We supply motors to a large machine builder. Their handling robots need a 750 W servo motor for one axis, running from their own 200 V three-phase drive, about 50,000 a year. Price is reopened every year, so aim for a factory cost of about €70 and leave us something to take out later. We have the usual motor shop: winding, presses, lathes, mills, grinders, balancing and potting. Our suppliers do forgings, castings of every sort, profiles, plastics, rubber, sintered parts, gears, welded frames, boards, plating and cables.

It needs 2.4 N m continuous at 3000 rpm, 7.05 N m peak, and 4500 rpm at the top. The drive gives 4 A continuous and 12 A peak. Mounting is form B5: 80 mm square flange, 70 h7 pilot 3 mm high, four M5 screws on a 90 mm circle. The shaft end is 19 h6 by 35 mm, with a 6 mm key and an M5 thread. It takes 392 N sideways at the middle of that end and 147 N along it, and the bearings should last 10,000 hours at rated speed with both on. Behind the mounting face we have 130 mm. Nothing fixed may stand more than 60 mm from the axis, and the mass limit is 2.6 kg.

The drive wants 10,000 counts a turn, true to 0.1 degree, on a 5 V supply and one differential pair. Air is up to 40 °C. The motor sits on an aluminium plate of about 170 x 160 x 12 mm, black on some machines and bare on others, and the winding should stay within class B, 130 °C. IP65, except at the shaft and the plugs. Two flying leads end in the Mini-Universal MATE-N-LOK plugs their harness takes, 4-way for power and 6-way for the encoder. They damage power leads, so that one must be replaceable without opening the motor. No brake: the drive does the stopping and the overload trip.

**Design reasoning**

**What the numbers ask for**

2.4 N m at 3000 rpm (314 rad/s) is 754 W, so torque and power agree. At 4 A the motor must give at least 0.6 N m/A. At 12 A it must still give 7.05 N m, where the iron starts to saturate. The flange and shaft end are fixed, so I can choose only what lies behind the mounting face.

The side load acts 17.5 mm in front of that face. With bearing centres at 10.5 and 90.5 mm behind it, the front bearing carries 392 × 108/80 = 529 N and the rear one 392 × 28/80 = 137 N.

**Torque in 130 mm**

Ferrite magnets would suit the price. Their remanence is about 0.4 T against 1.3 T for neodymium, so they need roughly three times the iron length. My stack is 53 mm, and three times that is 159 mm, more than the whole room. So I take neodymium arcs, 3 mm thick, in two rows of eight on a laminated yoke.

Eight poles and twelve teeth let each coil sit on one tooth, with short end turns. I estimate 0.447 mWb a tooth with hot magnets, which is 1.5 T in a tooth of 5.6 × 53 mm. Four coils of 43 turns make a phase: 1.5 × 4 pole pairs × 172 × 0.000447 × √2 = 0.652 N m/A. Rated torque then takes 3.7 A. At 12 A the straight line gives 7.8 N m, and I expect saturation to leave about 7.2. At 4500 rpm the hot winding makes 0.652/√3 × 471 = 177 V, and about 190 V cold, under the drive's 200 V.

Eight poles against twelve teeth cog every 15 degrees. I set the magnet rows half of that apart, 7.5 degrees, by turning the front half of the yoke over. One stamping serves both halves.

The magnets are glued. At 4500 rpm each pulls outward with 0.0074 kg × 0.0178 m × 471² = 29 N. If the glue let go, the 0.2 mm glass-fibre band would carry about 7 MPa. The air gap outside the band is 0.5 mm. Bronze rings at both ends stop the magnets and give metal to drill for balance.

**Filling the slots**

A one-piece stator sheet is simpler to stack, but a winding needle needs a lane between coils. Mine stand only about 0.4 mm apart. So the stator is twelve single-tooth segments, wound in the open over moulded insulator halves and then closed into a ring. A polyester film separates the phases in each slot.

The 24 coil ends are wrapped on pins, and a ring-shaped board joins them, which avoids hand-tied leads at 50,000 a year. Epoxy, poured round a 40 mm mandrel, carries heat to the housing and holds the ends still.

The stator's sheet is low-loss M250-50A. M400-50A is cheaper but would run about 7 K hotter, and a bare plate leaves no room for that. The rotor's yoke, where the flux hardly changes, is M400-50A.

**The frame**

A die-cast can with the flange in one piece saves a joint. But 1 degree of draft over 82 mm is 1.4 mm a side, and the wall over the stator is only 2 mm at the flats. I would be casting metal to turn it away. An extruded 6063 housing has one section from end to end, with the eight screw ports already in it. The two ends are die-cast A380, turned where they locate.

The housing is heated and the stator dropped into it. The seat is 75.87 to 75.90 mm for a 76 mm stack, so 0.10 to 0.13 mm tight. With the frame at 95 °C, as on a black plate, aluminium outgrows steel by about 0.07 mm, so some grip remains. On a bare plate the frame reaches 112 °C, which takes 0.08 mm, and little grip is left, so a 2 mm dowel keys the stator as well: 7.05 N m at 38 mm is 186 N, or 59 MPa in shear.

**Keeping the disc off the detector**

An on-axis magnetic sensor is cheaper, but uncorrected it is commonly wrong by a few tenths of a degree. I use a 2500-line glass disc, read in quadrature for 10,000 counts. The track radius is 16 mm, so 0.005 mm of centring error is 0.018 degrees, half a count.

The detector stands 0.4 mm off the disc, and that decides which bearing is fixed. Fixing the front one would put about 94 mm of steel shaft in an aluminium frame between it and the disc: 0.08 mm of drift over 72 K. So the rear 6002 is fixed. A screwed plate clamps its outer ring and snap ring against the bracket, and the encoder hub clamps its inner ring. The front 6004 slides against a wave washer of about 60 N. A picked shim under the hub sets the gap.

For life I take catalogue ratings of about 9.4 and 5.6 kN. The front bearing gives (9400/529)³ million turns, some 31,000 hours at 3000 rpm. The rear one carries 137 N across and 147 + 60 N along, an equivalent of about 398 N, which gives some 15,000 hours. Bending in the 20 mm journal is highest at the front bearing's middle: 392 N × 28 mm, or 14 MPa.

**Two leads and six seals**

The power outlet sits on the housing's flat. Under it the phases plug onto three tabs in a block potted into the wall, and the earth core has its own lug on a slack loop. Two outlet screws, the earth screw and a plug free the lead, and the resin stays untouched. A crimped flange on the jacket stands in a slot of the outlet and takes pull, push and twist.

The encoder lead leaves through a sloped gable on the cover, where a clamp squeezes a nitrile bush round it.

Each end spigot has a 1 mm O-ring in a 0.8 mm space. Sponge seals the cover, pressed from 1.5 to 1 mm. Solid silicone seals the power outlet, pressed from 1 to 0.8 mm, and a silicone bush seals its lead.

**Putting it together**

The wound ring goes into the hot housing, the terminal block is soldered from the open rear, and the resin is poured. The rear bracket goes on next. Rotor, front bearing and flange then enter from the front, with the shaft held between centres against the magnets' pull. The snap ring and bearing plate follow from behind.

The power lead is next, then LED holder, shim, hub with disc, and board. The LED's legs enter sockets, so the board lifts off without unsoldering. Dowels and keyways put the disc within about a degree of the winding, and the final test stores the rest.

**Check against the brief**

- Flange, pilot, shaft end and plugs: met, as given: 80 mm square, pilot 70 h7 × 3 mm, four 6 mm holes on 90 mm, shaft 19 h6 × 35 mm with 6 mm key and M5, plugs 172167-1 and 172168-1.
- Length behind the mounting face: met, 120 mm and 2.1 mm of screw heads, 122.1 of 130.
- Distance from the axis: met, 54.6 mm at the top edges of the power outlet, against 60.
- Mass: to be weighed. I estimate 2.54 kg against 2.6, and each added millimetre of stack would bring about 32 g of iron, copper, magnets, shaft, housing and resin, so it can hardly grow further.
- Rated torque and 4500 rpm: to be tested; 3.7 A of 4, and 190 V of 200 without load. The winding's drop comes on top, so its inductance must be worked out first.
- Peak torque: to be tested. About 7.2 N m against 7.05 leaves only 2% for weak magnets. That is with them at 100 °C; in a frame at 112 °C they lose over 1% more, so the torque must be calculated at that heat, and a stronger grade chosen if it falls short.
- Shaft loads: met by calculation. Bending of 14 MPa and 4.5 MPa of shear from peak torque, tripled at the sharp shoulder, make 48 MPa; C45 endures about 200.
- Bearing life: to be tested. Fatigue allows 15,000 hours at the worse bearing, but the grease has to last 10,000 on a frame at about 95 °C, and at about 112 °C on a bare plate.
- Winding temperature: to be tested. The bare plate sets the stack. With 45 mm of M400-50A and 50 turns of 0.8 mm wire the motor would lose about 78 W there, 52 W of it in the copper, and reach about 150 °C: the frame 86 K above the air and the winding 24 K above the frame. With 53 mm of low-loss sheet and 43 turns of 0.85 mm wire, copper loses 3 × 3.7² × 0.72 Ω × 1.42 hot = 42 W. I add about 17 W for the iron and 6 W for bearings and magnets, 65 W in all. The frame then rises 86 × 65/78 = 72 K and the winding 24 × 42/52 × 45/53 = 16 K more, to about 128 °C in air at 40 °C. That is 2 K under the limit, closer than I trust the estimate, so a heat run on a bare plate must prove it before release. On a black plate I expect about 111 °C.
- Encoder: the disc gives 10,000 counts; 0.1 degree to be tested with the shaft's real runout. On the board, all on 5 V, a microcontroller counts and an RS-485 chip drives the differential pair. These parts stand 125 °C beside a frame at up to 112 °C, so the heat run must measure them too. The data protocol that they must speak has still to be agreed with the drive's maker.
- IP65: to be tested. The shaft passage is open, as allowed. The encoder lead's nitrile bush lasts only to about 100 °C; if it runs hotter, it must be silicone.
- Power lead replaceable from outside: met.
- Price: not costed, and the long stack in low-loss sheet adds to it. The extrusion, die castings, single-tooth stampings and soldered board serve it. It has to be quoted against €70 before release, with what can come out later, perhaps the optical encoder for a corrected magnetic one.

Two weak spots remain. The encoder lead is held only by its squeezed bush, so it needs a pull test. There is no temperature sensor in the winding, so protection rests on the drive's overload trip.

design.py (build123d, millimetres) builds the pieces and their assembly, and ends with product, the parts list, where each made piece names the folder of its shop programs. Its other words: bodies: what moves as one, the first standing still; joins: how the copies of a body hold; joints: a tree, each at 0 in the pose drawn; cables: drawn only; order: each copy with the way it comes from, and how far; show: about six seconds of the product at work; stands: false if it is held, hung or bolted down; mounted: what a wall, door or bench holds; in_place: wound, tied or threaded where it sits; yearly: how many are made in a year; spec: the ratings, loads, sizes and flows of such a product; drives: what moves each axis; tools: tool points with their payload; tolerances: datums, sizes and fits that matter, by piece. Part 1 of 3:

FILE: design.py
"""750 W AC servo motor, 80 mm frame: 8 poles, 12 slots, optical encoder, flying leads.

Pieces are drawn with Z along the shaft toward the rear, +Y toward the outlets and -X toward the labels.
A station (*_Z) is measured from the mounting face.
"""
import functools
from math import cos, radians, sin, tan

from build123d import *


# Outline shared by housing, bracket and cover
FRAME = 80
FLAT_W = 49.5  # across the two lobes of a side
LOBE_R = 3.5
HOLLOW_R = 11.5
FLUTE_FROM, FLUTE_PITCH, FLUTES = 14.5, 1, 7  # fine grooves at each edge of the labels' flat and the one opposite
FLUTE_W, FLUTE_DEPTH = 0.7, 0.3  # V-shaped
SCREW_R = 42  # circle of the frame screws and cover screws
FRAME_SCREW_A, COVER_SCREW_A = 30, 60
NOTCH_R = 4  # room for an M4 socket head
DOWEL_D, DOWEL_L, DOWEL_R, DOWEL_A = 2, 6, 40.5, 248
PIN_WAY_W = DOWEL_D + 0.04  # a groove that a dowel keys

# Stations
HOUSING_Z, BRACKET_Z, COVER_Z, REAR_Z = 10, 92, 97, 120
HOUSING_L = BRACKET_Z - HOUSING_Z
BRACKET_T = COVER_Z - BRACKET_Z
STACK_Z, STACK_L = 24, 53
STACK_MIDDLE, STACK_END = STACK_Z + STACK_L / 2, STACK_Z + STACK_L

# Castings and mouldings
STOCK = 0.5  # left on faces that are turned
CAST_DRAFT, CORE_DRAFT, MOULD_DRAFT = 1, 2, 0.75  # degrees
LEAD_IN = 0.5
RIB_T = 2.5

# Front flange: form B5, pilot 70 h7, four holes for M5 on a 90 mm circle
EAR_T, CORNER_R = 8, 5
PILOT_D, PILOT_H = 70, 3
PILOT_RELIEF, PILOT_RELIEF_L = 0.2, 1  # undercut at its root, so that a sharp-edged bore seats
MOUNT_PCD, MOUNT_D = 90, 6
NOTCH_DEPTH = 5.5
RECESS_D = 32  # open: this version has no oil seal
M4_CLEAR = 4.5
FLANGE_WEB_Z, FLANGE_RIB_Z, LOBE_CORE_Z = 0.5, 10, 2.5
FRONT_BOSS_D = 48

# Spigots and their O-rings
BORE_D = 76
SPIGOT_D, SPIGOT_L, SPIGOT_BORE = 75.97, 3.6, 70.4
SEAL_GROOVE_D, SEAL_GROOVE_W, SEAL_GROOVE_AT = 74.4, 1.4, 1
O_RING_D, O_RING_CORD = 74, 1

# Bearings: bore, outside, width, inner ring's outside
FRONT_BEARING, REAR_BEARING = (20, 42, 12, 27), (15, 32, 9, 20.4)
FRONT_BEARING_Z, REAR_BEARING_Z = 4.5, 86
FRONT_BEARING_END = FRONT_BEARING_Z + FRONT_BEARING[2]
REAR_BEARING_END = REAR_BEARING_Z + REAR_BEARING[2]
FRONT_SEAT_D, REAR_SEAT_D = FRONT_BEARING[1] + 0.01, REAR_BEARING[1] + 0.01  # H7
WAVE_GAP, WAVE_FREE, WAVE_T, WAVE_OD, WAVE_ID = 2, 3, 0.5, 41.5, 35  # 60 N of preload
# The rear bearing slides in from the front; a plate then clamps its outer ring and snap ring against the bracket.
CLIP_GROOVE_D, CLIP_GROOVE_W, CLIP_GROOVE_AT, CLIP_D, CLIP_T = 30.15, 1.35, 2, 36.7, 1.1  # ISO 464, for a 6002 NR
CLIP_Z = REAR_BEARING_END - CLIP_GROOVE_AT - CLIP_T
CLIP_ROOM_D = 39.2  # lets the ring open over the bearing
PLATE_D, PLATE_BORE, PLATE_T, PLATE_EAR_W, PLATE_SCREW_A = 40, 27, 1.5, 9, 90
PLATE_NIP = 0.2  # the bearing stands proud of the bracket, by more than groove and ring can be off

# Housing
PORT_D = 3.3  # eight ports in the profile, at the core size of M4
PORT_THREAD = 10
STATOR_SEAT_D, STATOR_SEAT_BAND = 75.9, [-0.03, 0]
LEDGE_D, LEDGE_L, LEDGE_RAMP, SEAT_RELIEF = 74.6, 2, 20, 0.25  # the stator stops on this ledge
STATOR_KEY_Z, STATOR_KEY_L = 74, 4  # a dowel through the wall, under the outlet
FEED_SLOT_W, FEED_SLOT_L = 22, 6.4
EARTH_X, EARTH_Z = 9.3, 68.5  # over the stator's iron, 12 mm from anything live
LUG_T, LUG_L, LUG_A, LOCK_T = 0.8, 9, -30, 0.8

# Rear bracket but for its rim
REAR_BOSS_D, REAR_BOSS_Z, REAR_HUB_D = 39, 85.5, 45
BRACKET_WEB, WEB_Z = 3, REAR_BEARING_END - PLATE_NIP
COVER_PILOT_D, COVER_PILOT_BORE, COVER_PILOT_H = 69.8, 65, 1.8
ENCODER_SCREW_R, ENCODER_SCREW_A, ENCODER_BOSS_D = 23.5, 30, 6.5
READER_DOWEL_A, READER_DOWEL_L, READER_DOWEL_IN = 120, 20, 4  # two dowels locate LED holder and board

# Shaft: end 19 h6 x 35, keyway to DIN 6885, M5 x 10 in its face
SHAFT_D, SHAFT_OUT = 19, 35
KEY_W, KEY_L, KEY_AT = 6, 22, 1
KEYWAY_W, KEYWAY_L, KEYWAY_DEPTH = 5.97, 25, 3.5  # 6 P9
END_THREAD, END_THREAD_L, END_DRILL, END_DRILL_L = 5, 10, 4.2, 14
FRONT_JOURNAL_D, REAR_JOURNAL_D = FRONT_BEARING[0] + 0.006, REAR_BEARING[0] + 0.005  # k5, which leaves C3 bearings about 0.01 of play
FRONT_JOURNAL_BAND, REAR_JOURNAL_BAND = [-0.004, 0.005], [-0.004, 0.004]  # k5 about these sizes
COLLAR_D, YOKE_SEAT_D, SHOULDER_D = 25, 22.03, 19
JOURNAL_END = REAR_BEARING_END - 0.3  # short of the bearing's face, so that the hub clamps the ring
STUB_D, STUB_END = 9.995, 102
HUB_THREAD, HUB_THREAD_L, HUB_DRILL, HUB_DRILL_L = 4, 10, 3.3, 13
YOKE_WAY_W, YOKE_WAY_DEPTH, STUB_WAY_DEPTH = 4.04, 1.4, 1.7  # keyways in one line, which clock the code disc to the magnets

# Stator: twelve single-tooth segments
TEETH, SHEET_T = 12, 0.5
SHEETS = round(STACK_L / SHEET_T)
STATOR_D, STATOR_BORE = 76, 40  # the housing is shrunk on, 0.1 tight at least; a frame at 112 C takes 0.08 of that
TOOTH_W, TIP_W, TIP_X, BACK_X = 5.6, 8, 20.8, 33.8
TONGUE_AT, TONGUE_R, TONGUE_PLAY = 36.5, 0.8, 0.03
BACK_NOTCH_X = 36.9  # a notch behind each tooth: one takes the housing's key, resin fills all
PEG_D, PEG_H, STATOR_PEGS = 1.5, 0.25, (26, 35)  # half-sheared pegs locate sheet on sheet
INSULATOR_WALL, CHEEK_T, INSULATOR_DRAFT = 0.8, 0.9, 0.5
INSULATOR_CAP, INSULATOR_H, INSULATOR_PLAY = 1.4, 6.5, 0.3  # past each end of the stack
INSULATOR_SPLIT, LEAD_WAY_W = 0.1, 1
PIN_D, PIN_L, PIN_IN, PIN_X, PIN_Y = 1, 8, 2.9, 35.15, 3.75  # the winder wraps the coil's ends on two pins
PIN_BOSS_W, PIN_BOSS_H = 2.8, 4
COIL_GAP, COIL_CORNER, COIL_END_BUILD = 0.2, 0.8, 4.6
TURNS, WIRE_D, COIL_OHMS = 43, 0.85, 0.18  # 0.909 over grade 1 enamel at most; five layers have room for 44 turns
SEPARATOR_T, SEPARATOR_FROM, SEPARATOR_TO = 0.25, 21.2, 34.95  # film between the two phases in each slot
LINK_Z = STACK_END + INSULATOR_H  # the connection board
LINK_OD, LINK_ID, BOARD_T = 74, 42, 1.6
FEED_Z = LINK_Z + BOARD_T / 2
FEED_PITCH, FEED_Y, FEED_HOLE, COIL_HOLE = 7.5, 33.9, 1, 1.3
RESIN_FROM, RESIN_TO = 17, 87.5

# Terminal block: three tabs 2.8 x 0.8 to DIN 46244, whose forks straddle the connection board
TAB_W, TAB_T, TAB_L = 2.8, 0.8, 6
FORK_W, TAB_WAIST = 4, 2
FORK_L, FORK_FRONT_L = 4.5, 2.9  # the front prong stops short of the insulator
BLOCK_RIM, BLOCK_T, BLOCK_PLAY = 1.2, 1.5, 0.05
BLOCK_KEY = (4, 1.4, 4)  # a rib to one side keys the plug
PHASE_PLUG, PHASE_PLUG_AT, PHASE_WIRE_H = (6.5, 21, 8), -0.25, 6.6

# Rotor: two rows of eight arc magnets on a laminated yoke, between two balance rings
POLES = 8
YOKE_BORE, YOKE_D, YOKE_KEY_W, YOKE_KEY_H = 22, 32.4, 4, 1.2
NIB_W, NIB_R = 1.3, 17  # between the magnets
ROTOR_PEG_R = 13.6
MAGNET_BORE, MAGNET_D, MAGNET_L, MAGNET_ARC = 32.6, 38.6, 26.4, 40
MAGNET_SKEW = 7.5  # half a cogging period: the poles stand half of it off the key, and the front half of the yoke is turned over
ROTOR_D = 39
BALANCE_T, BALANCE_RECESS_D, BALANCE_RECESS = 3, 29.5, 0.3  # the recess clears the yoke's pegs
COLLAR_END, YOKE_SEAT_END = STACK_Z - BALANCE_T, STACK_END + BALANCE_T + LEAD_IN

# Encoder
SHIM_D, SHIM_BORE, SHIM_T = 18, 10.1, 0.5  # picked from 0.1 to 0.9, in steps of 0.05, to set the detector's gap to 0.4
HUB_Z = REAR_BEARING_END + SHIM_T
HUB_D, HUB_BORE, HUB_PILOT_D, HUB_END, HUB_PIN_Z = 19, 10, 11.8, 106.5, 99
HUB_PIN_HOLE = DOWEL_D - 0.01  # P7: the press alone holds this dowel in the turning hub
DISC_Z, DISC_D, DISC_BORE, DISC_T, TRACK_R = 103.8, 38, 12, 1, 16
HOLDER_FLOOR_Z, HOLDER_WALL, HOLDER_D, HOLDER_SKIRT_D, HOLDER_SKIRT_L = 99, 1.5, 43.6, 26, 3.3
HOLDER_LUG_D, HOLDER_LUG_T, HOLDER_LUG_HOLE = 5, 2, 2.2
LED_D, LED_RIM_D, LED_H, LED_BOSS_H = 4.7, 5.4, 4.2, 3.8
LED_LEG_D, LED_LEG_PITCH, LED_LEG_R = 0.45, 2.54, 23.5
LEG_GUIDE, LEG_FUNNEL = (4.4, 6, 7), (1.6, 1)
LED_SOCKET_D, LED_SOCKET_L, LED_HOLE = 1.4, 3.2, 1.45
BOARD_Z, BOARD_D, BOARD_BORE = 107, 55, 14
DETECTOR = (5, 6, 1.8)
COUNTER, COUNTER_AT = (5, 5, 0.9), (-16, 0)  # both chips lie on the board's rear face
DRIVER, DRIVER_AT = (4.9, 6, 1.75), (0, -14)
HEADER_Y, HEADER = 18, (9.5, 4.2, 4.3)  # JST GH, five ways, side entry
M25_CLEAR, BOARD_HOLE, BOARD_DOWEL_HOLE = 2.9, 2.7, 2.05

# Encoder cover
COVER_WALL, COVER_BACK = 3, 2.5
COVER_L = REAR_Z - COVER_Z
COVER_GASKET_T, COVER_GASKET_GAP = 1.5, 1  # closed-cell sponge, free and squeezed
COVER_NOTCH_L, COVER_PAD_R = 6, 2.7
GABLE_W, GABLE_FOOT, GABLE_L = 26, 42, 16
GABLE_SLOPE, GABLE_FALL = 30, 35  # front and rear
CLAMP_T, CLAMP_FROM, CLAMP_SCREW_X = 2, 1.5, 10
GLAND_AT = 8  # of the lead, along the slope
GLAND_D, GLAND_DEPTH, GLAND_SQUEEZE, GLAND_WAY, GLAND_WAY_L = 9, 3.5, 0.8, 7, 14  # drilled after moulding
CLAMP_PILOT_D, CLAMP_PILOT_L = 1.75, 8.2

# Power outlet
OUTLET_Z, OUTLET_L, OUTLET_W, OUTLET_TOP = 63, 32.5, 30, 53
OUTLET_GASKET_T, OUTLET_GASKET_GAP = 1, 0.8  # free and squeezed
OUTLET_H = OUTLET_TOP - FRAME / 2 - OUTLET_GASKET_GAP
OUTLET_EAVE, OUTLET_LEAN, OUTLET_ROOF_L = 6, 1.8, 23.5
OUTLET_SCREW_AT, OUTLET_SCREW_X, OUTLET_POCKET_W, OUTLET_SEAT = 12, 11.5, 6.4, 6.3
OUTLET_PAD_D, OUTLET_HOLE = 4.6, 2.7  # pads stop the screws at the gasket's squeeze
OUTLET_ROOM_L = 26  # a bulkhead here seals on the housing, ahead of the bracket's seam
OUTLET_WALL, OUTLET_FRONT = 2.2, 4.2
LEAD_H, BUSH_R = 4.5, 4.5
BUSH_RIB, BUSH_RIB_T, BUSH_SQUEEZE = 1, 1.5, 0.25
OUTLET_BOSS_D, OUTLET_BOSS_H = 7, 4.3  # slim under the screws' seats, to pass the earth lug
FERRULE_AT, FERRULE_W, FERRULE_T = 4.4, 11.6, 1  # its plate, in a slot of the outlet
FERRULE_AF, FERRULE_L, FERRULE_BORE = 8, 4.5, 6.2  # its barrel, as crimped on the 7 mm jacket
ANCHOR_RIB, ANCHOR_RIB_FROM = (3.5, 1.6), 3.6

# Leads, plugs (TE Mini-Universal MATE-N-LOK) and labels
POWER_LEAD_D, ENCODER_LEAD_D, CORE_D, SIGNAL_D = 7, 6, 1.7, 1
SLEEVE_T = 0.4  # heat-shrink over the end of each jacket
PLUG_PITCH, PLUG_BODY_L, PLUG_NOSE_L = 4.14, 13, 10.5
LABEL_T = 0.1
CAUTION_LABEL, CAUTION_AT = (13, 32), (1.8, 45)
RATING_LABEL, RATING_Z = (22.5, 17.5), 108.5

BASE = (Align.CENTER, Align.CENTER, Align.MIN)
TOP = (Align.CENTER, Align.CENTER, Align.MAX)


def polar(r, angle):
    return r * cos(radians(angle)), r * sin(radians(angle))


def slope(length, angle):
    return length * tan(radians(angle))


SCREW_X, SCREW_Y = polar(SCREW_R, FRAME_SCREW_A)
READER_DOWELS = [polar(ENCODER_SCREW_R, READER_DOWEL_A + 180 * k) for k in range(2)]
# The slope of the cover's gable, in the cover's coordinates: its y runs up the slope, its z along the lead.
GABLE = Plane((0, GABLE_FOOT, 0), x_dir=(-1, 0, 0), z_dir=(0, *polar(1, -GABLE_SLOPE)))
GLAND_MOUTH = GABLE.from_local_coords((0, GLAND_AT, 0))
RIDGE = GABLE.from_local_coords((0, GABLE_L, 0))
HEEL = Vector(0, RIDGE.Y - slope(COVER_L - RIDGE.Z, GABLE_FALL), COVER_L)


def half_section(points):
    """A face to revolve about Z, from (radius, z) points; a third number rounds that corner."""
    with BuildSketch(Plane.XZ) as section:
        with BuildLine():
            Polyline(*[p[:2] for p in points], close=True)
        make_face()
        for r, z, radius in (p for p in points if len(p) > 2):
            fillet(section.vertices().sort_by_distance((r, z, 0))[0], radius)
    return section.sketch


@functools.cache
def frame_outline(inset=0):
    with BuildSketch() as outline:
        Rectangle(FRAME - 2 * inset, FLAT_W - 2 * inset)
        Rectangle(FLAT_W - 2 * inset, FRAME - 2 * inset)
        hollows, lobes = outline.vertices().group_by(lambda v: round(Vector(v).length))
        fillet(lobes, LOBE_R - inset)
        fillet(outline.vertices().sort_by(lambda v: Vector(v).length)[:len(hollows)], HOLLOW_R + inset)
    return outline.sketch


def drafted(outline, start, end, draft):
    """Two sections to loft through: the outline at start, and set in by the draft at end."""
    return [Plane.XY.offset(start) * outline(0), Plane.XY.offset(end) * outline(slope(end - start, draft))]


def lobe_corners(angle, r):
    """The four lobes that hold the screws at this angle, each with r round its screw."""
    with BuildSketch() as corners:
        with PolarLocations(0, 4):
            with Locations(Vector(polar(SCREW_R, angle)) + Vector(10 - r, 10 - r)):
                RectangleRounded(20, 20, r)
    return corners.sketch


def spigot_profile(root, way):
    """From the joint face at root, out along way (+1 or -1), with the O-ring's groove and a lead-in."""
    r, groove = SPIGOT_D / 2, SEAL_GROOVE_D / 2
    steps = [(r, 0), (r, SEAL_GROOVE_AT), (groove, SEAL_GROOVE_AT), (groove, SEAL_GROOVE_AT + SEAL_GROOVE_W),
             (r, SEAL_GROOVE_AT + SEAL_GROOVE_W), (r, SPIGOT_L - LEAD_IN), (r - LEAD_IN, SPIGOT_L)]
    return [(x, root + way * z) for x, z in steps]


def drill_point(d):
    return slope(d / 2, 20)  # of a 140 degree drill


def blind_hole(d, depth):
    """Down from z = 0."""
    return half_section([(0, 0), (d / 2, 0), (d / 2, -depth), (0, -depth - drill_point(d))])


@functools.cache
def dowel_hole(depth):
    with BuildPart() as hole:
        revolve(blind_hole(DOWEL_D - 0.1, depth + 0.6), Axis.Z)
        Cylinder(DOWEL_D / 2, depth, align=TOP)
    return hole.part


# ---------------------------------------------------------------- frame

@functools.cache
def flange_casting():
    """As it leaves the die, which parts at the back of the ears."""
    face, spigot_end = -STOCK, HOUSING_Z + SPIGOT_L
    pilot, spigot, boss = PILOT_D / 2 + STOCK, BORE_D / 2 + STOCK, FRONT_BOSS_D / 2
    recess, seat, shoulder = RECESS_D / 2 - STOCK, FRONT_SEAT_D / 2 - STOCK, FRONT_BEARING_Z - WAVE_GAP + STOCK
    with BuildPart() as casting:
        with BuildSketch(Plane.XY.offset(EAR_T - 1)):
            Rectangle(FRAME + 10, FRAME + 10)
        extrude(amount=1)
        extrude(Plane.XY.offset(EAR_T) * frame_outline(0.05), HOUSING_Z + STOCK - EAR_T)
        fillet(casting.faces().filter_by(Plane.XY).sort_by(Axis.Z)[1].inner_wires()[0].edges(), 0.8)
        with BuildSketch():
            RectangleRounded(FRAME, FRAME, CORNER_R)
        extrude(amount=2 * EAR_T, mode=Mode.INTERSECT)
        split(bisect_by=Plane.XY.offset(EAR_T))
        with BuildSketch(Plane.XY.offset(EAR_T)):
            RectangleRounded(FRAME, FRAME, CORNER_R)
        extrude(amount=face - EAR_T, taper=CAST_DRAFT)
        revolve(half_section([(0, face - PILOT_H), (pilot - 0.15, face - PILOT_H), (pilot, face), (spigot, HOUSING_Z),
                              (spigot - 0.15, spigot_end + STOCK), (0, spigot_end + STOCK)]), Axis.Z)
        Cylinder(boss + 1, FRONT_BEARING_END, align=BASE)
        # ring-shaped pocket, rounded to clear the root of the pilot
        pocket = half_section([(boss - 0.1, FRONT_BEARING_END + 1), (boss + 0.6, FLANGE_WEB_Z, 1.5),
                               (SPIGOT_BORE / 2 - 0.5, FLANGE_WEB_Z, 3.5), (SPIGOT_BORE / 2 + 0.1, FRONT_BEARING_END + 1)])
        revolve(pocket, Axis.Z, mode=Mode.SUBTRACT)
        with BuildSketch(Plane.XY.offset(FLANGE_RIB_Z)):
            with PolarLocations((boss + SPIGOT_BORE / 2) / 2, 8):
                Rectangle(SPIGOT_BORE / 2 - boss + 1, RIB_T - 0.5)
        extrude(amount=FLANGE_WEB_Z - FLANGE_RIB_Z - 0.5, taper=-CORE_DRAFT)
        revolve(half_section([(0, face - PILOT_H), (recess, face - PILOT_H), (recess - 0.25, shoulder), (seat - 0.4, shoulder, 0.8),
                              (seat, FRONT_BEARING_END), (0, FRONT_BEARING_END)]), Axis.Z, mode=Mode.SUBTRACT)
        with BuildSketch(Plane.XY.offset(NOTCH_DEPTH)):
            with PolarLocations(0, 4):
                with Locations((SCREW_X + NOTCH_R, SCREW_Y)):
                    SlotCenterToCenter(2 * NOTCH_R, 2 * NOTCH_R)
        extrude(amount=-NOTCH_DEPTH - 1, taper=-CORE_DRAFT, mode=Mode.SUBTRACT)
        with PolarLocations(MOUNT_PCD / 2, 4, 45):
            with Locations((0, 0, face)):
                Cone(MOUNT_D / 2 - 0.3, MOUNT_D / 2 - 0.6, EAR_T - face, align=BASE, mode=Mode.SUBTRACT)
        with PolarLocations(SCREW_R - 0.4, 4, COVER_SCREW_A):  # the free lobes are cored out under the housing
            with Locations((0, 0, LOBE_CORE_Z)):
                Cone(2.1, 2.5, HOUSING_Z + STOCK - LOBE_CORE_Z, align=BASE, mode=Mode.SUBTRACT)
    return casting.part


FLANGE_FRONT = [(RECESS_D / 2, FRONT_BEARING_Z), (RECESS_D / 2, LEAD_IN - PILOT_H), (RECESS_D / 2 + LEAD_IN, -PILOT_H),
                (PILOT_D / 2 - LEAD_IN, -PILOT_H), (PILOT_D / 2, LEAD_IN - PILOT_H), (PILOT_D / 2, -PILOT_RELIEF_L),
                (PILOT_D / 2 - PILOT_RELIEF, -0.25), (PILOT_D / 2 - PILOT_RELIEF, 0)]
FLANGE_SEAT = [(FRONT_SEAT_D / 2 + LEAD_IN, FRONT_BEARING_END), (FRONT_SEAT_D / 2, FRONT_BEARING_END - LEAD_IN),
               (FRONT_SEAT_D / 2, FRONT_BEARING_Z - WAVE_GAP), (RECESS_D / 2 - 1, FRONT_BEARING_Z - WAVE_GAP)]


def make_front_flange():
    spigot_end = HOUSING_Z + SPIGOT_L
    with BuildPart() as flange:
        add(flange_casting())
        revolve(half_section([*FLANGE_FRONT, (FRAME, 0), (FRAME, -10), (0, -10), (0, FRONT_BEARING_Z)]), Axis.Z, mode=Mode.SUBTRACT)
        revolve(half_section([(FRAME, HOUSING_Z), *spigot_profile(HOUSING_Z, 1), (SPIGOT_BORE / 2 - 1, spigot_end),
                              (SPIGOT_BORE / 2 - 1, 20), (FRAME, 20)]), Axis.Z, mode=Mode.SUBTRACT)
        revolve(half_section([*FLANGE_SEAT, (RECESS_D / 2 - 1, FRONT_BEARING_END)]), Axis.Z, mode=Mode.SUBTRACT)
        with PolarLocations(MOUNT_PCD / 2, 4, 45):
            Cylinder(MOUNT_D / 2, HOUSING_Z, align=BASE, mode=Mode.SUBTRACT)
        with PolarLocations(SCREW_R, 4, FRAME_SCREW_A):
            Cylinder(M4_CLEAR / 2, HOUSING_Z, align=BASE, mode=Mode.SUBTRACT)
        with Locations((*polar(DOWEL_R, DOWEL_A), HOUSING_Z)):
            add(dowel_hole(DOWEL_L / 2), mode=Mode.SUBTRACT)
    return flange.part


FLUTES_AT = [side * (FLUTE_FROM + k * FLUTE_PITCH) for side in (-1, 1) for k in range(FLUTES)]
# Tapped holes in the housing's top: x, station, thread
HOUSING_TAPS = [(-OUTLET_SCREW_X, OUTLET_Z + OUTLET_SCREW_AT, 2.5), (OUTLET_SCREW_X, OUTLET_Z + OUTLET_SCREW_AT, 2.5), (EARTH_X, EARTH_Z, 3)]
# The bore from front to rear, by radius and station: a land for each spigot, the ledge, and the stator's seat with a relief at its root
LEDGE = [(BORE_D / 2, STACK_Z - LEDGE_L - slope((BORE_D - LEDGE_D) / 2, 90 - LEDGE_RAMP)), (LEDGE_D / 2, STACK_Z - LEDGE_L), (LEDGE_D / 2, STACK_Z)]
SEAT_MOUTH = [(STATOR_SEAT_D / 2, STACK_END + 0.5), (BORE_D / 2, STACK_END + 1)]
HOUSING_BORE = [(r, z - HOUSING_Z) for r, z in (
    (BORE_D / 2 + LEAD_IN, HOUSING_Z), (BORE_D / 2, HOUSING_Z + LEAD_IN), *LEDGE,
    (STATOR_SEAT_D / 2 + SEAT_RELIEF, STACK_Z), (STATOR_SEAT_D / 2 + SEAT_RELIEF, STACK_Z + 0.8), (STATOR_SEAT_D / 2, STACK_Z + 1.5),
    *SEAT_MOUTH, (BORE_D / 2, BRACKET_Z - LEAD_IN), (BORE_D / 2 + LEAD_IN, BRACKET_Z))]


def housing_section(bore):
    with BuildSketch() as section:
        add(frame_outline())
        with PolarLocations(FRAME / 2, 2):
            with Locations(*[(0, y) for y in FLUTES_AT]):
                Polygon((0, FLUTE_W / 2), (-FLUTE_DEPTH, 0), (0, -FLUTE_W / 2), align=None, mode=Mode.SUBTRACT)
        Circle(bore / 2, mode=Mode.SUBTRACT)
        for angle in (FRAME_SCREW_A, COVER_SCREW_A):
            with PolarLocations(SCREW_R, 4, angle):
                Circle(PORT_D / 2, mode=Mode.SUBTRACT)
    return section.sketch


def make_housing():
    with BuildPart() as housing:
        extrude(housing_section(LEDGE_D - 2 * STOCK), HOUSING_L)
        revolve(half_section([(0, 0), *HOUSING_BORE, (0, HOUSING_L)]), Axis.Z, mode=Mode.SUBTRACT)
        for z, align, turn in ((0, BASE, 180), (HOUSING_L, TOP, 0)):
            with Locations((0, 0, z)):
                with PolarLocations(SCREW_R, 4, FRAME_SCREW_A):
                    Cylinder(2, PORT_THREAD, align=align, mode=Mode.SUBTRACT)  # M4
                with Locations(polar(DOWEL_R, DOWEL_A)):
                    add(dowel_hole(DOWEL_L / 2 + 0.5), rotation=(turn, 0, 0), mode=Mode.SUBTRACT)
        with BuildSketch(Plane.XZ.offset(-FRAME / 2)):
            with Locations((0, FEED_Z - HOUSING_Z)):
                SlotOverall(FEED_SLOT_W, FEED_SLOT_L)
            with Locations((0, STATOR_KEY_Z - HOUSING_Z)):
                Circle(DOWEL_D / 2)
            for x, z, thread in HOUSING_TAPS:
                with Locations((x, z - HOUSING_Z)):
                    Circle(thread / 2)
        extrude(amount=6, mode=Mode.SUBTRACT)
    return housing.part


# The bracket's origin is on its joint with the housing.
BOSS_END, CLIP_FACE, WEB_FACE = REAR_BOSS_Z - BRACKET_Z, CLIP_Z - BRACKET_Z, WEB_Z - BRACKET_Z
BRACKET_SEAT = [(REAR_SEAT_D / 2 + LEAD_IN, BOSS_END), (REAR_SEAT_D / 2, BOSS_END + LEAD_IN), (REAR_SEAT_D / 2, CLIP_FACE + 1)]
BRACKET_RECESS = [(COVER_PILOT_BORE / 2 - 1.5, WEB_FACE + STOCK), (COVER_PILOT_BORE / 2 - 2.5, WEB_FACE), (CLIP_ROOM_D / 2 + 0.3, WEB_FACE),
                  (CLIP_ROOM_D / 2, WEB_FACE - 0.3), (CLIP_ROOM_D / 2, CLIP_FACE), (REAR_SEAT_D / 2 - 1, CLIP_FACE)]
BRACKET_BACK = [(COVER_PILOT_D / 2 - LEAD_IN, BRACKET_T + COVER_PILOT_H), (COVER_PILOT_D / 2, BRACKET_T + COVER_PILOT_H - LEAD_IN), (COVER_PILOT_D / 2, BRACKET_T)]
BRACKET_TAPS = [polar(r, first + 360 * k / count) for r, count, first in ((SCREW_R, 4, COVER_SCREW_A), (ENCODER_SCREW_R, 3, ENCODER_SCREW_A), (ENCODER_SCREW_R, 3, PLATE_SCREW_A))
                for k in range(count)]


@functools.cache
def bracket_casting():
    """As it leaves the die, which parts at the front edge of the rim."""
    back, web, top = BRACKET_T + STOCK, WEB_FACE - BRACKET_WEB, BRACKET_T + COVER_PILOT_H + STOCK
    spigot, boss, hub, seat, room = BORE_D / 2 + STOCK, REAR_BOSS_D / 2, REAR_HUB_D / 2, REAR_SEAT_D / 2 - STOCK, CLIP_ROOM_D / 2 - STOCK
    with BuildPart() as casting:
        loft(drafted(frame_outline, -STOCK, back, CAST_DRAFT), ruled=True)
        revolve(half_section([(0, -SPIGOT_L - STOCK), (spigot - 0.15, -SPIGOT_L - STOCK), (spigot, -STOCK), (0, -STOCK)]), Axis.Z)
        revolve(half_section([(0, back), (0, top), (COVER_PILOT_D / 2 + STOCK - 0.1, top), (COVER_PILOT_D / 2 + STOCK, back)]), Axis.Z)
        Cylinder(boss + 1, -BOSS_END, align=TOP)
        pocket = half_section([(boss - 0.1, BOSS_END - 1), (boss + 0.1, -SPIGOT_L + 0.6, 0.8), (hub - 0.2, -SPIGOT_L + 0.6), (hub, web, 1),
                               (SPIGOT_BORE / 2 - 0.2, web, 1.5), (SPIGOT_BORE / 2 + 0.2, BOSS_END - 1)])
        revolve(pocket, Axis.Z, mode=Mode.SUBTRACT)
        with BuildSketch(Plane.XY.offset(1 - SPIGOT_L)):
            with PolarLocations((ENCODER_SCREW_R + SPIGOT_BORE / 2) / 2, 6, ENCODER_SCREW_A):
                Rectangle(SPIGOT_BORE / 2 - ENCODER_SCREW_R + 1, RIB_T - 0.3)
        extrude(amount=SPIGOT_L - 0.5, taper=-CORE_DRAFT)
        with Locations((0, 0, -SPIGOT_L)):
            with PolarLocations(ENCODER_SCREW_R, 6, ENCODER_SCREW_A):
                Cone(ENCODER_BOSS_D / 2 - 0.6, ENCODER_BOSS_D / 2 - 0.3, SPIGOT_L, align=BASE)
            with Locations(*READER_DOWELS):
                Cone(DOWEL_D + 0.2, DOWEL_D + 0.5, SPIGOT_L, align=BASE)
        revolve(half_section([(0, BOSS_END), (seat, BOSS_END), (seat - 0.3, CLIP_FACE + STOCK), (room - 0.2, CLIP_FACE + STOCK, 0.8), (room, WEB_FACE + STOCK),
                              (COVER_PILOT_BORE / 2 - 0.3, WEB_FACE + STOCK, 1), (COVER_PILOT_BORE / 2, top), (0, top)]), Axis.Z, mode=Mode.SUBTRACT)
    return casting.part


def make_rear_bracket():
    inner, top = BRACKET_RECESS[0][0], BRACKET_T + COVER_PILOT_H
    with BuildPart() as bracket:
        add(bracket_casting())
        revolve(half_section([(FRAME, 0), *spigot_profile(0, -1), (SPIGOT_BORE / 2 - 1, -SPIGOT_L),
                              (SPIGOT_BORE / 2 - 1, -10), (FRAME, -10)]), Axis.Z, mode=Mode.SUBTRACT)
        revolve(half_section([*BRACKET_SEAT, (0, CLIP_FACE + 1), (0, BOSS_END)]), Axis.Z, mode=Mode.SUBTRACT)
        revolve(half_section([(0, CLIP_FACE), *BRACKET_RECESS[::-1], (inner, top), *BRACKET_BACK, (FRAME, BRACKET_T), (FRAME, 10), (0, 10)]), Axis.Z, mode=Mode.SUBTRACT)
        with PolarLocations(SCREW_R, 4, FRAME_SCREW_A):
            Hole(M4_CLEAR / 2, 10)
        for places, d in ((BRACKET_TAPS, 2.5), (READER_DOWELS, DOWEL_D)):
            with Locations(*places):
                Cylinder(d / 2, 2 * top, mode=Mode.SUBTRACT)
        with Locations(polar(DOWEL_R, DOWEL_A)):
            add(dowel_hole(DOWEL_L / 2), rotation=(180, 0, 0), mode=Mode.SUBTRACT)
    return bracket.part


@functools.cache
def plate_outline():
    with BuildSketch() as outline:
        Circle(PLATE_D / 2)
        with PolarLocations(ENCODER_SCREW_R / 2, 3, PLATE_SCREW_A):
            SlotCenterToCenter(ENCODER_SCREW_R, PLATE_EAR_W)
        fillet(outline.vertices().filter_by(lambda v: abs(Vector(v).length - PLATE_D / 2) < 0.01 and abs(v.Y) > 0.01), 3)
        Circle(PLATE_BORE / 2, mode=Mode.SUBTRACT)
        with PolarLocations(ENCODER_SCREW_R, 3, PLATE_SCREW_A):
            Circle(BOARD_HOLE / 2, mode=Mode.SUBTRACT)
    return outline.sketch


def make_bearing_plate():
    with BuildPart() as plate:
        extrude(plate_outline(), PLATE_T)
    return plate.part


# ---------------------------------------------------------------- stator

WEDGE = 180 / TEETH


def pegged(sheet, pegs):
    """One lamination: its outline, with a peg above and a pit below at each of pegs."""
    with BuildPart() as lamination:
        extrude(sheet, SHEET_T)
        with Locations(*pegs):
            Cylinder(PEG_D / 2, SHEET_T + PEG_H, align=BASE)
            Cylinder(PEG_D / 2, PEG_H, align=BASE, mode=Mode.SUBTRACT)
    return lamination.part


@functools.cache
def segment_outline():
    with BuildSketch() as sheet:
        with BuildLine():
            Polyline((BACK_X, slope(BACK_X, WEDGE)), (BACK_X, TOOTH_W / 2), (TIP_X, TOOTH_W / 2), (TIP_X, TIP_W / 2), (TIP_X - 3, TIP_W / 2), (TIP_X - 3, 0))
            Polyline((BACK_X, slope(BACK_X, WEDGE)), (FRAME / 2, slope(FRAME / 2, WEDGE)), (FRAME / 2, 0))
            mirror(about=Plane.XZ)
        make_face()
        Circle(STATOR_D / 2, mode=Mode.INTERSECT)
        Circle(STATOR_BORE / 2, mode=Mode.SUBTRACT)
        with Locations(polar(TONGUE_AT, WEDGE)):
            Circle(TONGUE_R)
        with Locations(polar(TONGUE_AT, -WEDGE)):
            Circle(TONGUE_R + TONGUE_PLAY, mode=Mode.SUBTRACT)
        with Locations((BACK_NOTCH_X, 0)):
            Rectangle(3, PIN_WAY_W, align=(Align.MIN, Align.CENTER), mode=Mode.SUBTRACT)
    return sheet.sketch


def make_stator_lamination():
    return pegged(segment_outline(), [(x, 0) for x in STATOR_PEGS])


COIL_FROM, COIL_TO = TIP_X + CHEEK_T, BACK_X - CHEEK_T
COIL_INSIDE = TOOTH_W + 2 * INSULATOR_WALL
# Middle and width of the insulator's two cheeks
CHEEKS = [(x + CHEEK_T / 2, 2 * (slope(x, WEDGE) - COIL_GAP)) for x in (TIP_X, COIL_TO)]
# From the middle of the stack: the ends of the insulator's core, and of its pin bosses
CORE_END, PIN_BOSS_END = STACK_L / 2 + INSULATOR_CAP, STACK_L / 2 + PIN_BOSS_H
PINS = [(PIN_X, -PIN_Y), (PIN_X, PIN_Y)]  # the coil's start and finish
SEPARATOR_L = STACK_L + 2 * INSULATOR_H


@functools.cache
def pin_bosses():
    """Behind the outer cheek, one at each end, so that one half serves both sides of the tooth."""
    with BuildPart() as bosses:
        for side in (-1, 1):
            with Locations((PIN_X + PIN_BOSS_W / 2, side * (STACK_L + INSULATOR_PLAY + PIN_BOSS_H) / 2, PIN_Y)):
                Box(PIN_BOSS_W + CHEEK_T / 2, PIN_BOSS_H - INSULATOR_PLAY, PIN_BOSS_W, align=(Align.MAX, Align.CENTER, Align.CENTER))
    return bosses.part


def pin_hole(side, past=0):
    """For a terminal pin, 0.01 tight; the pin's knurl holds it until it is soldered and potted."""
    with BuildPart() as hole:
        with Locations(Plane((PIN_X, side * (PIN_BOSS_END - PIN_IN), PIN_Y), z_dir=(0, side, 0))):
            Cylinder((PIN_D - 0.01) / 2, PIN_IN + past, align=BASE)
    return hole.part


def make_insulator():
    """Half a bobbin, which goes on the tooth from the side. X is radial, Y along the stack, Z away from the tooth's middle."""
    flank = TOOTH_W / 2
    with BuildPart() as insulator:
        for x, width in CHEEKS:
            with BuildSketch(Plane.XY.offset(flank)) as cheek:
                with Locations((x, 0)):
                    Rectangle(CHEEK_T, STACK_L + 2 * INSULATOR_H)
            extrude(amount=width / 2 - flank, taper=INSULATOR_DRAFT)
            extrude(Pos(0, 0, flank) * cheek.sketch_local, INSULATOR_SPLIT - flank, taper=INSULATOR_DRAFT)
        with BuildSketch(Plane.YZ.offset(COIL_FROM - CHEEK_T / 2)) as core:
            with Locations((0, INSULATOR_SPLIT)):
                Rectangle(STACK_L + 2 * INSULATOR_CAP, COIL_INSIDE / 2 - INSULATOR_SPLIT, align=(Align.CENTER, Align.MIN))
            fillet(core.vertices().group_by(Axis.Y)[-1], COIL_CORNER)
        extrude(amount=COIL_TO - COIL_FROM + CHEEK_T)
        Box(2 * FRAME, STACK_L + 2 * INSULATOR_PLAY, TOOTH_W, mode=Mode.SUBTRACT)
        add(pin_bosses())
        for side in (-1, 1):
            add(pin_hole(side), mode=Mode.SUBTRACT)
            with Locations((COIL_TO + CHEEK_T / 2, side * (CORE_END + INSULATOR_H / 2))):  # the coil's ends pass the outer cheek here
                Box(2 * CHEEK_T, INSULATOR_H, LEAD_WAY_W, mode=Mode.SUBTRACT)
    return insulator.part


def make_terminal_pin():
    with BuildPart() as pin:
        revolve(half_section([(0, 0), (PIN_D / 2 - 0.15, 0), (PIN_D / 2, 0.3), (PIN_D / 2, PIN_L - 0.6), (0.15, PIN_L), (0, PIN_L)]), Axis.Z)
    return pin.part


@functools.cache
def coil_body():
    """The room that the turns fill, with its window, and both ends wrapped on their pins. Its origin is on the axis, in the middle of the stack."""
    wrap, inside, beside, pin = PIN_BOSS_END + 1.2, COIL_TO - 0.5, 2 * WIRE_D, PIN_Y - PIN_D / 2 - WIRE_D / 2
    start, finish = ([(inside, 0, z), (PIN_X, 0, z), (PIN_X, side * beside, z), (PIN_X, side * beside, wrap), (PIN_X, side * pin, wrap)]
                     for side, z in ((-1, CORE_END + 0.6 * WIRE_D), (1, CORE_END + 2.6 * WIRE_D)))
    with BuildPart() as body:
        for x in (COIL_FROM, COIL_TO):
            build = slope(x, WEDGE) - COIL_GAP - COIL_INSIDE / 2
            end = min(build, COIL_END_BUILD)
            with BuildSketch(Plane.YZ.offset(x)):
                RectangleRounded(COIL_INSIDE + 2 * build, 2 * (CORE_END + end), COIL_CORNER + end)
        loft(ruled=True)
        for points in (start, finish):
            with BuildLine():
                FilletPolyline(*points, radius=0.6)
            with BuildSketch(Plane(points[0], z_dir=(1, 0, 0))):
                Circle(WIRE_D / 2)
            sweep()
        with Locations(*[(*place, wrap) for place in PINS]):
            Cylinder(PIN_D / 2 + WIRE_D, 2 * WIRE_D)
    return body.part


def make_coil():
    with BuildPart() as coil:
        add(coil_body())
        with BuildSketch(Plane.YZ):
            RectangleRounded(COIL_INSIDE, 2 * CORE_END, COIL_CORNER)
        extrude(amount=BACK_X, mode=Mode.SUBTRACT)
        with Locations(*PINS):
            Cylinder(PIN_D / 2, STACK_L, align=BASE, mode=Mode.SUBTRACT)
    return coil.part


def make_phase_separator():
    """X is radial, from the motor's axis; Y is along the stack."""
    with BuildPart() as film:
        with BuildSketch():
            with Locations((SEPARATOR_FROM, 0)):
                RectangleRounded(SEPARATOR_TO - SEPARATOR_FROM, SEPARATOR_L, 1, align=(Align.MIN, Align.CENTER))
        extrude(amount=SEPARATOR_T)
    return film.part


IN_SLOT = Rot(0, 0, WEDGE) * Rot(90, 0, 0) * Pos(0, 0, -SEPARATOR_T / 2)
FEEDS = {phase: (k * FEED_PITCH, FEED_Y) for phase, k in (("U", 1), ("V", 0), ("W", -1))}


def make_connection_board():
    with BuildPart() as board:
        with BuildSketch():
            Circle(LINK_OD / 2)
            Circle(LINK_ID / 2, mode=Mode.SUBTRACT)
            with PolarLocations(0, TEETH):
                with Locations(*PINS):
                    Circle(COIL_HOLE / 2, mode=Mode.SUBTRACT)
            with Locations(*FEEDS.values()):
                Circle(FEED_HOLE / 2, mode=Mode.SUBTRACT)
        extrude(amount=BOARD_T)
    return board.part


@functools.cache
def tab_outline():
    """X is away from the motor, from the housing's flat, and Y toward the rear. The waist locks the tab in its block."""
    root, tip, tab, fork, slot = (LINK_OD - FRAME) / 2, BLOCK_T + TAB_L, TAB_W / 2, FORK_W / 2, BOARD_T / 2
    with BuildSketch() as outline:
        with BuildLine():
            for side, prong in ((1, FORK_L), (-1, FORK_FRONT_L)):
                half = [(root, 0), (root, slot), (root - prong + 0.8, slot), (root - prong, slot + 0.4), (root - prong, fork), (-1, fork), (-1, TAB_WAIST / 2),
                        (0.5, TAB_WAIST / 2), (0.5, tab), (tip - 0.8, tab), (tip, tab - 0.5), (tip, 0)]
                Polyline(*[(x, side * y) for x, y in half])
        make_face()
    return outline.sketch


def make_phase_tab():
    with BuildPart() as tab:
        extrude(tab_outline(), TAB_T)
    return tab.part


# The block, its tabs and their plug are drawn with x along the motor from the middle of the slot, and z away from the housing.
TABS = [Location(Plane((0, across - TAB_T / 2, 0), x_dir=(0, 0, 1), z_dir=(0, 1, 0))) for across, _ in FEEDS.values()]


def make_terminal_block():
    """Moulded round the tabs. It plugs the housing's slot flush with the bore, and so holds the resin in."""
    with BuildPart() as block:
        with BuildSketch():
            SlotOverall(FEED_SLOT_W - 2 * BLOCK_PLAY, FEED_SLOT_L - 2 * BLOCK_PLAY, rotation=90)
        extrude(amount=-5, taper=MOULD_DRAFT)
        with Locations((0, 0, -FRAME / 2)):
            Cylinder(BORE_D / 2, 2 * FEED_SLOT_L, rotation=(0, 90, 0), mode=Mode.SUBTRACT)
        with BuildSketch():
            SlotOverall(FEED_SLOT_W + 2 * BLOCK_RIM, FEED_SLOT_L + 2 * BLOCK_RIM, rotation=90)
        extrude(amount=BLOCK_T, taper=MOULD_DRAFT)
        with BuildSketch(Plane.XY.offset(BLOCK_T)):
            with Locations((0, FEED_PITCH / 2)):
                Rectangle(*BLOCK_KEY[:2])
        extrude(amount=BLOCK_KEY[2], taper=MOULD_DRAFT)
        with Locations(*TABS):
            add(make_phase_tab(), mode=Mode.SUBTRACT)
    return block.part


def make_phase_plug():
    """Three flag receptacles in one housing; the cores leave forward. Its origin is on the terminal block's rim."""
    with BuildPart() as plug:
        with Locations((PHASE_PLUG_AT, 0)):
            Box(*PHASE_PLUG, align=BASE)
        chamfer(plug.faces().sort_by(Axis.Z)[-1].edges(), 0.4)
        with Locations((0, FEED_PITCH / 2)):
            Box(*(size + 0.3 for size in BLOCK_KEY), align=BASE, mode=Mode.SUBTRACT)
        for across, _ in FEEDS.values():
            with Locations((0, across)):
                Box(TAB_W, TAB_T, TAB_L + 0.3, align=BASE, mode=Mode.SUBTRACT)
            with Locations(Location((-TAB_W / 2, across, PHASE_WIRE_H), (0, 90, 0))):
                Cylinder(CORE_D / 2, PHASE_PLUG[0], align=TOP, mode=Mode.SUBTRACT)
    return plug.part


def make_encapsulation():
    """Resin over all that is live, poured round a plain mandrel in the stator's bore. Its origin is in the middle of the stack."""
    outside = [(BORE_D / 2, RESIN_FROM), *LEDGE, (STATOR_SEAT_D / 2, STACK_Z), *SEAT_MOUTH, (BORE_D / 2, RESIN_TO)]
    with BuildPart() as resin:
        revolve(half_section([(r, z - STACK_MIDDLE) for r, z in ((STATOR_BORE / 2, RESIN_FROM), *outside, (STATOR_BORE / 2, RESIN_TO))]), Axis.Z)
        with BuildSketch():
            Circle(FRAME / 2)
            RegularPolygon(BACK_X, TEETH, major_radius=False, rotation=WEDGE, mode=Mode.SUBTRACT)
            with PolarLocations(BACK_NOTCH_X, TEETH):
                Rectangle(4, PIN_WAY_W, align=(Align.MIN, Align.CENTER), mode=Mode.SUBTRACT)
            with PolarLocations(TIP_X, TEETH):
                Rectangle(3, TIP_W, align=(Align.MAX, Align.CENTER))
        extrude(amount=STACK_L / 2, both=True, mode=Mode.SUBTRACT)
        with PolarLocations(0, TEETH):
            add(coil_body(), mode=Mode.SUBTRACT)
            with Locations(IN_SLOT):
                add(make_phase_separator(), mode=Mode.SUBTRACT)
            with Locations(Rot(90, 0, 0), Rot(-90, 0, 0)):
                add(pin_bosses(), mode=Mode.SUBTRACT)
            with Locations(*[(*place, PIN_BOSS_END - PIN_IN) for place in PINS]):
                Cylinder(PIN_D / 2, PIN_L, align=BASE, mode=Mode.SUBTRACT)
        for x, cheek_w in CHEEKS:
            with PolarLocations(x, TEETH):
                Box(CHEEK_T + 0.2, cheek_w, STACK_L + 2 * INSULATOR_H, mode=Mode.SUBTRACT)
        with PolarLocations(STATOR_PEGS[1], TEETH):
            Cylinder(PEG_D / 2, STACK_L / 2 + PEG_H, align=BASE, mode=Mode.SUBTRACT)
        with BuildSketch(Plane.XY.offset(LINK_Z - STACK_MIDDLE)):
            Circle(LINK_OD / 2)
            Circle(LINK_ID / 2, mode=Mode.SUBTRACT)
        extrude(amount=BOARD_T, mode=Mode.SUBTRACT)
        for prong, side in ((FORK_L, Align.MIN), (FORK_FRONT_L, Align.MAX)):
            with Locations(*[(across, LINK_OD / 2 - prong, FEED_Z - STACK_MIDDLE) for across, _ in FEEDS.values()]):
                Box(TAB_T, 2 * FORK_L, FORK_W / 2, align=(Align.CENTER, Align.MIN, side), mode=Mode.SUBTRACT)
        with Locations((0, BACK_NOTCH_X + 0.1, STATOR_KEY_Z - STACK_MIDDLE)):
            Box(2 * DOWEL_D, STATOR_KEY_L, DOWEL_D, align=(Align.CENTER, Align.MIN, Align.CENTER), mode=Mode.SUBTRACT)
    return resin.part


# ---------------------------------------------------------------- rotor

# Diameter, from, to, and the chamfers at both ends of each step
SHAFT_STEPS = [(SHAFT_D, -SHAFT_OUT, 0, 1, 0), (FRONT_JOURNAL_D, 0, FRONT_BEARING_END, (FRONT_JOURNAL_D - SHAFT_D) / 2, 0), (COLLAR_D, FRONT_BEARING_END, COLLAR_END, 0.3, 0.3),
               (YOKE_SEAT_D, COLLAR_END, YOKE_SEAT_END, 0, LEAD_IN), (SHOULDER_D, YOKE_SEAT_END, REAR_BEARING_Z, 0, 0.3),
               (REAR_JOURNAL_D, REAR_BEARING_Z, JOURNAL_END, 0, LEAD_IN), (STUB_D, JOURNAL_END, STUB_END, 0, LEAD_IN)]
# Keyways, all toward -X: diameter of the step, width, depth, open end and round end
KEYWAYS = [(SHAFT_D, KEYWAY_W, KEYWAY_DEPTH, -SHAFT_OUT, KEYWAY_L - SHAFT_OUT),
           (YOKE_BORE, YOKE_WAY_W, YOKE_WAY_DEPTH, YOKE_SEAT_END, STACK_Z - YOKE_WAY_W / 2),
           (HUB_BORE, PIN_WAY_W, STUB_WAY_DEPTH, STUB_END, HUB_PIN_Z - DOWEL_D)]


def shaft_profile():
    points = []
    for d, start, end, first, last in SHAFT_STEPS:
        points += [(d / 2 - first, start)] * bool(first) + [(d / 2, start + first), (d / 2, end - last)] + [(d / 2 - last, end)] * bool(last)
    return list(dict.fromkeys(points))


def tapped_end(thread, thread_l, drill, drill_l, face, way):
    """A tapped hole whose 60 degree mouth is the centre for grinding."""
    mouth = thread / 2 + 0.5
    steps = [(0, 0), (mouth, 0), (thread / 2, slope(0.5, 60)), (thread / 2, thread_l), (drill / 2, thread_l), (drill / 2, drill_l), (0, drill_l + drill_point(drill))]
    return half_section([(r, face + way * z) for r, z in steps])


def make_shaft():
    with BuildPart() as shaft:
        revolve(half_section([(0, -SHAFT_OUT), *shaft_profile(), (0, STUB_END)]), Axis.Z)
        revolve(tapped_end(END_THREAD, END_THREAD_L, END_DRILL, END_DRILL_L, -SHAFT_OUT, 1), Axis.Z, mode=Mode.SUBTRACT)
        revolve(tapped_end(HUB_THREAD, HUB_THREAD_L, HUB_DRILL, HUB_DRILL_L, STUB_END, -1), Axis.Z, mode=Mode.SUBTRACT)
        for d, width, depth, mouth, end in KEYWAYS:
            with BuildSketch(Plane.YZ.offset(depth - d / 2)):
                with Locations((0, mouth)):
                    SlotOverall(2 * abs(end - mouth), width, rotation=90)
            extrude(amount=-KEY_W, mode=Mode.SUBTRACT)
    return shaft.part


def make_key():
    """DIN 6885 form AB. Its origin is under its round end."""
    with BuildPart() as key:
        with BuildSketch(Plane.YZ):
            with Locations((0, -KEY_L)):
                SlotOverall(2 * KEY_L, KEY_W, rotation=90)
        extrude(amount=-KEY_W)
        split(bisect_by=Plane.XY.offset(-KEY_L))
        chamfer(key.faces().sort_by(Axis.X)[0].edges() + key.faces().sort_by(Axis.X)[-1].edges(), 0.3)
    return key.part


ROTOR_PEGS = [polar(ROTOR_PEG_R, 90 * k) for k in range(4)]
POLE_ANGLES = [MAGNET_SKEW / 2 + 360 * k / POLES for k in range(POLES)]

@functools.cache
def yoke_outline():
    with BuildSketch() as sheet:
        with PolarLocations(NIB_R, POLES, POLE_ANGLES[0] + 180 / POLES):
            Rectangle(2, NIB_W, align=(Align.MAX, Align.CENTER))
        Circle(YOKE_D / 2)
        Circle(YOKE_BORE / 2, mode=Mode.SUBTRACT)
        with Locations((YOKE_KEY_H - YOKE_BORE / 2, 0)):
            Rectangle(2, YOKE_KEY_W, align=(Align.MAX, Align.CENTER))
    return sheet.sketch


def make_rotor_lamination():
    return pegged(yoke_outline(), ROTOR_PEGS)


def ring(outside, inside, height):
    with BuildPart() as tube:
        with BuildSketch():
            Circle(outside / 2)
            Circle(inside / 2, mode=Mode.SUBTRACT)
        extrude(amount=height)
    return tube.part


def make_magnet():
    """Its origin is on the motor's axis."""
    with BuildPart() as magnet:
        with BuildSketch(Plane.XZ.rotated((0, 0, -MAGNET_ARC / 2))):
            with Locations((MAGNET_BORE / 2, 0)):
                Rectangle((MAGNET_D - MAGNET_BORE) / 2, MAGNET_L, align=(Align.MIN, Align.CENTER))
        revolve(axis=Axis.Z, revolution_arc=MAGNET_ARC)
    return magnet.part


def balance_section(bore):
    """The origin is on the face that meets the yoke."""
    flat, recess, edge = YOKE_BORE / 2 + 0.1, BALANCE_RECESS_D / 2, 0.3  # the bore's chamfers end in flats, so that the punches have no feather edges
    inside = [(flat + edge, BALANCE_T), (flat, BALANCE_T - edge), (bore / 2, BALANCE_T - edge),
              (bore / 2, BALANCE_RECESS + edge), (flat, BALANCE_RECESS + edge), (flat + edge, BALANCE_RECESS)]
    return [(recess, BALANCE_RECESS), (recess + 0.1, 0), (MAGNET_D / 2, 0), (MAGNET_D / 2, BALANCE_T), *inside]


def make_balance_ring():
    """Its free face is drilled as each rotor needs, to G2.5; those holes are left out"""
    with BuildPart() as disc:
        revolve(half_section(balance_section(YOKE_BORE)), Axis.Z)
    return disc.part


def make_magnet_band():
    return ring(ROTOR_D, MAGNET_D, STACK_L)


def bearing_inner(bore, outside, width, shoulder):
    with BuildPart() as inner:
        add(ring(shoulder, bore, width))
        chamfer(inner.edges().filter_by(GeomType.CIRCLE).group_by(SortBy.RADIUS)[0], 0.5)
    return inner.part


def bearing_outer(bore, outside, width, shoulder):
    """With its balls and two shields, which lie under its faces."""
    with BuildPart() as outer:
        add(ring(outside, shoulder + 0.2, width))
        chamfer(outer.edges().filter_by(GeomType.CIRCLE).group_by(SortBy.RADIUS)[-1], 0.5)
        with Locations((0, 0, 0), (0, 0, width)):
            Cylinder(outside / 2 - (outside - bore) / 8, 0.6, mode=Mode.SUBTRACT)
    return outer.part


def make_front_bearing_inner():
    return bearing_inner(*FRONT_BEARING)


def make_front_bearing_outer():
    return bearing_outer(*FRONT_BEARING)


def make_rear_bearing_inner():
    return bearing_inner(*REAR_BEARING)


def make_rear_bearing_outer():
    with BuildPart() as outer:
        add(bearing_outer(*REAR_BEARING))
        with Locations((0, 0, REAR_BEARING[2] - CLIP_GROOVE_AT - CLIP_GROOVE_W)):
            add(ring(CLIP_D, CLIP_GROOVE_D, CLIP_GROOVE_W), mode=Mode.SUBTRACT)
    return outer.part


def make_wave_washer():
    """Three waves, drawn at their free height. Its origin is on the seat's floor."""
    swing = (WAVE_FREE - WAVE_T) / 2
    with BuildPart() as washer:
        for first in range(0, 360, 120):
            for angle in range(first, first + 121, 15):
                with BuildSketch(Plane.XZ.rotated((0, 0, angle))):
                    with Locations(((WAVE_OD + WAVE_ID) / 4, WAVE_GAP / 2 + swing * cos(radians(3 * angle)))):
                        Rectangle((WAVE_OD - WAVE_ID) / 2, WAVE_T)
            loft()
    return washer.part


def make_retaining_ring():
    with BuildPart() as clip:
        add(ring(CLIP_D, CLIP_GROOVE_D, CLIP_T))
        with Locations((0, CLIP_GROOVE_D / 2)):
            Box(3, 8, CLIP_T, align=BASE, mode=Mode.SUBTRACT)
    return clip.part


def make_o_ring():
    with BuildPart() as seal:
        Torus((O_RING_D + O_RING_CORD) / 2, O_RING_CORD / 2)
    return seal.part


# ---------------------------------------------------------------- encoder

# The hub's origin is on the face that clamps the shim and the rear bearing's inner ring.
HUB_L, HUB_SEAT, HUB_BORE_L = HUB_END - HUB_Z, DISC_Z - HUB_Z, STUB_END + 0.7 - HUB_Z
HUB_OUTSIDE = [(HUB_D / 2 - 0.3, 0), (HUB_D / 2, 0.3), (HUB_D / 2, HUB_SEAT), (HUB_PILOT_D / 2, HUB_SEAT), (HUB_PILOT_D / 2, HUB_L - LEAD_IN), (HUB_PILOT_D / 2 - LEAD_IN, HUB_L)]
HUB_INSIDE = [(HUB_BORE / 2 + LEAD_IN, 0), (HUB_BORE / 2, LEAD_IN), (HUB_BORE / 2, HUB_BORE_L), (M4_CLEAR / 2, HUB_BORE_L)]


def make_encoder_hub():
    with BuildPart() as hub:
        revolve(half_section([*HUB_OUTSIDE, (M4_CLEAR / 2, HUB_L), *HUB_INSIDE[::-1]]), Axis.Z)
        with Locations(Location((0, 0, HUB_PIN_Z - HUB_Z), (0, -90, 0))):  # for the dowel that keys it to the shaft
            Cylinder(HUB_PIN_HOLE / 2, HUB_D, align=BASE, mode=Mode.SUBTRACT)
    return hub.part


def make_gap_shim():
    return ring(SHIM_D, SHIM_BORE, SHIM_T)


def make_code_disc():
    return ring(DISC_D, DISC_BORE, DISC_T)


LED_LEGS = [(LED_LEG_R, side * LED_LEG_PITCH / 2) for side in (-1, 1)]


def leg_funnels():
    with BuildPart() as funnels:
        with Locations(*LED_LEGS):
            Cone(LEG_FUNNEL[0] / 2, LEG_FUNNEL[1] / 2, LEG_GUIDE[2], align=BASE)
    return funnels.part
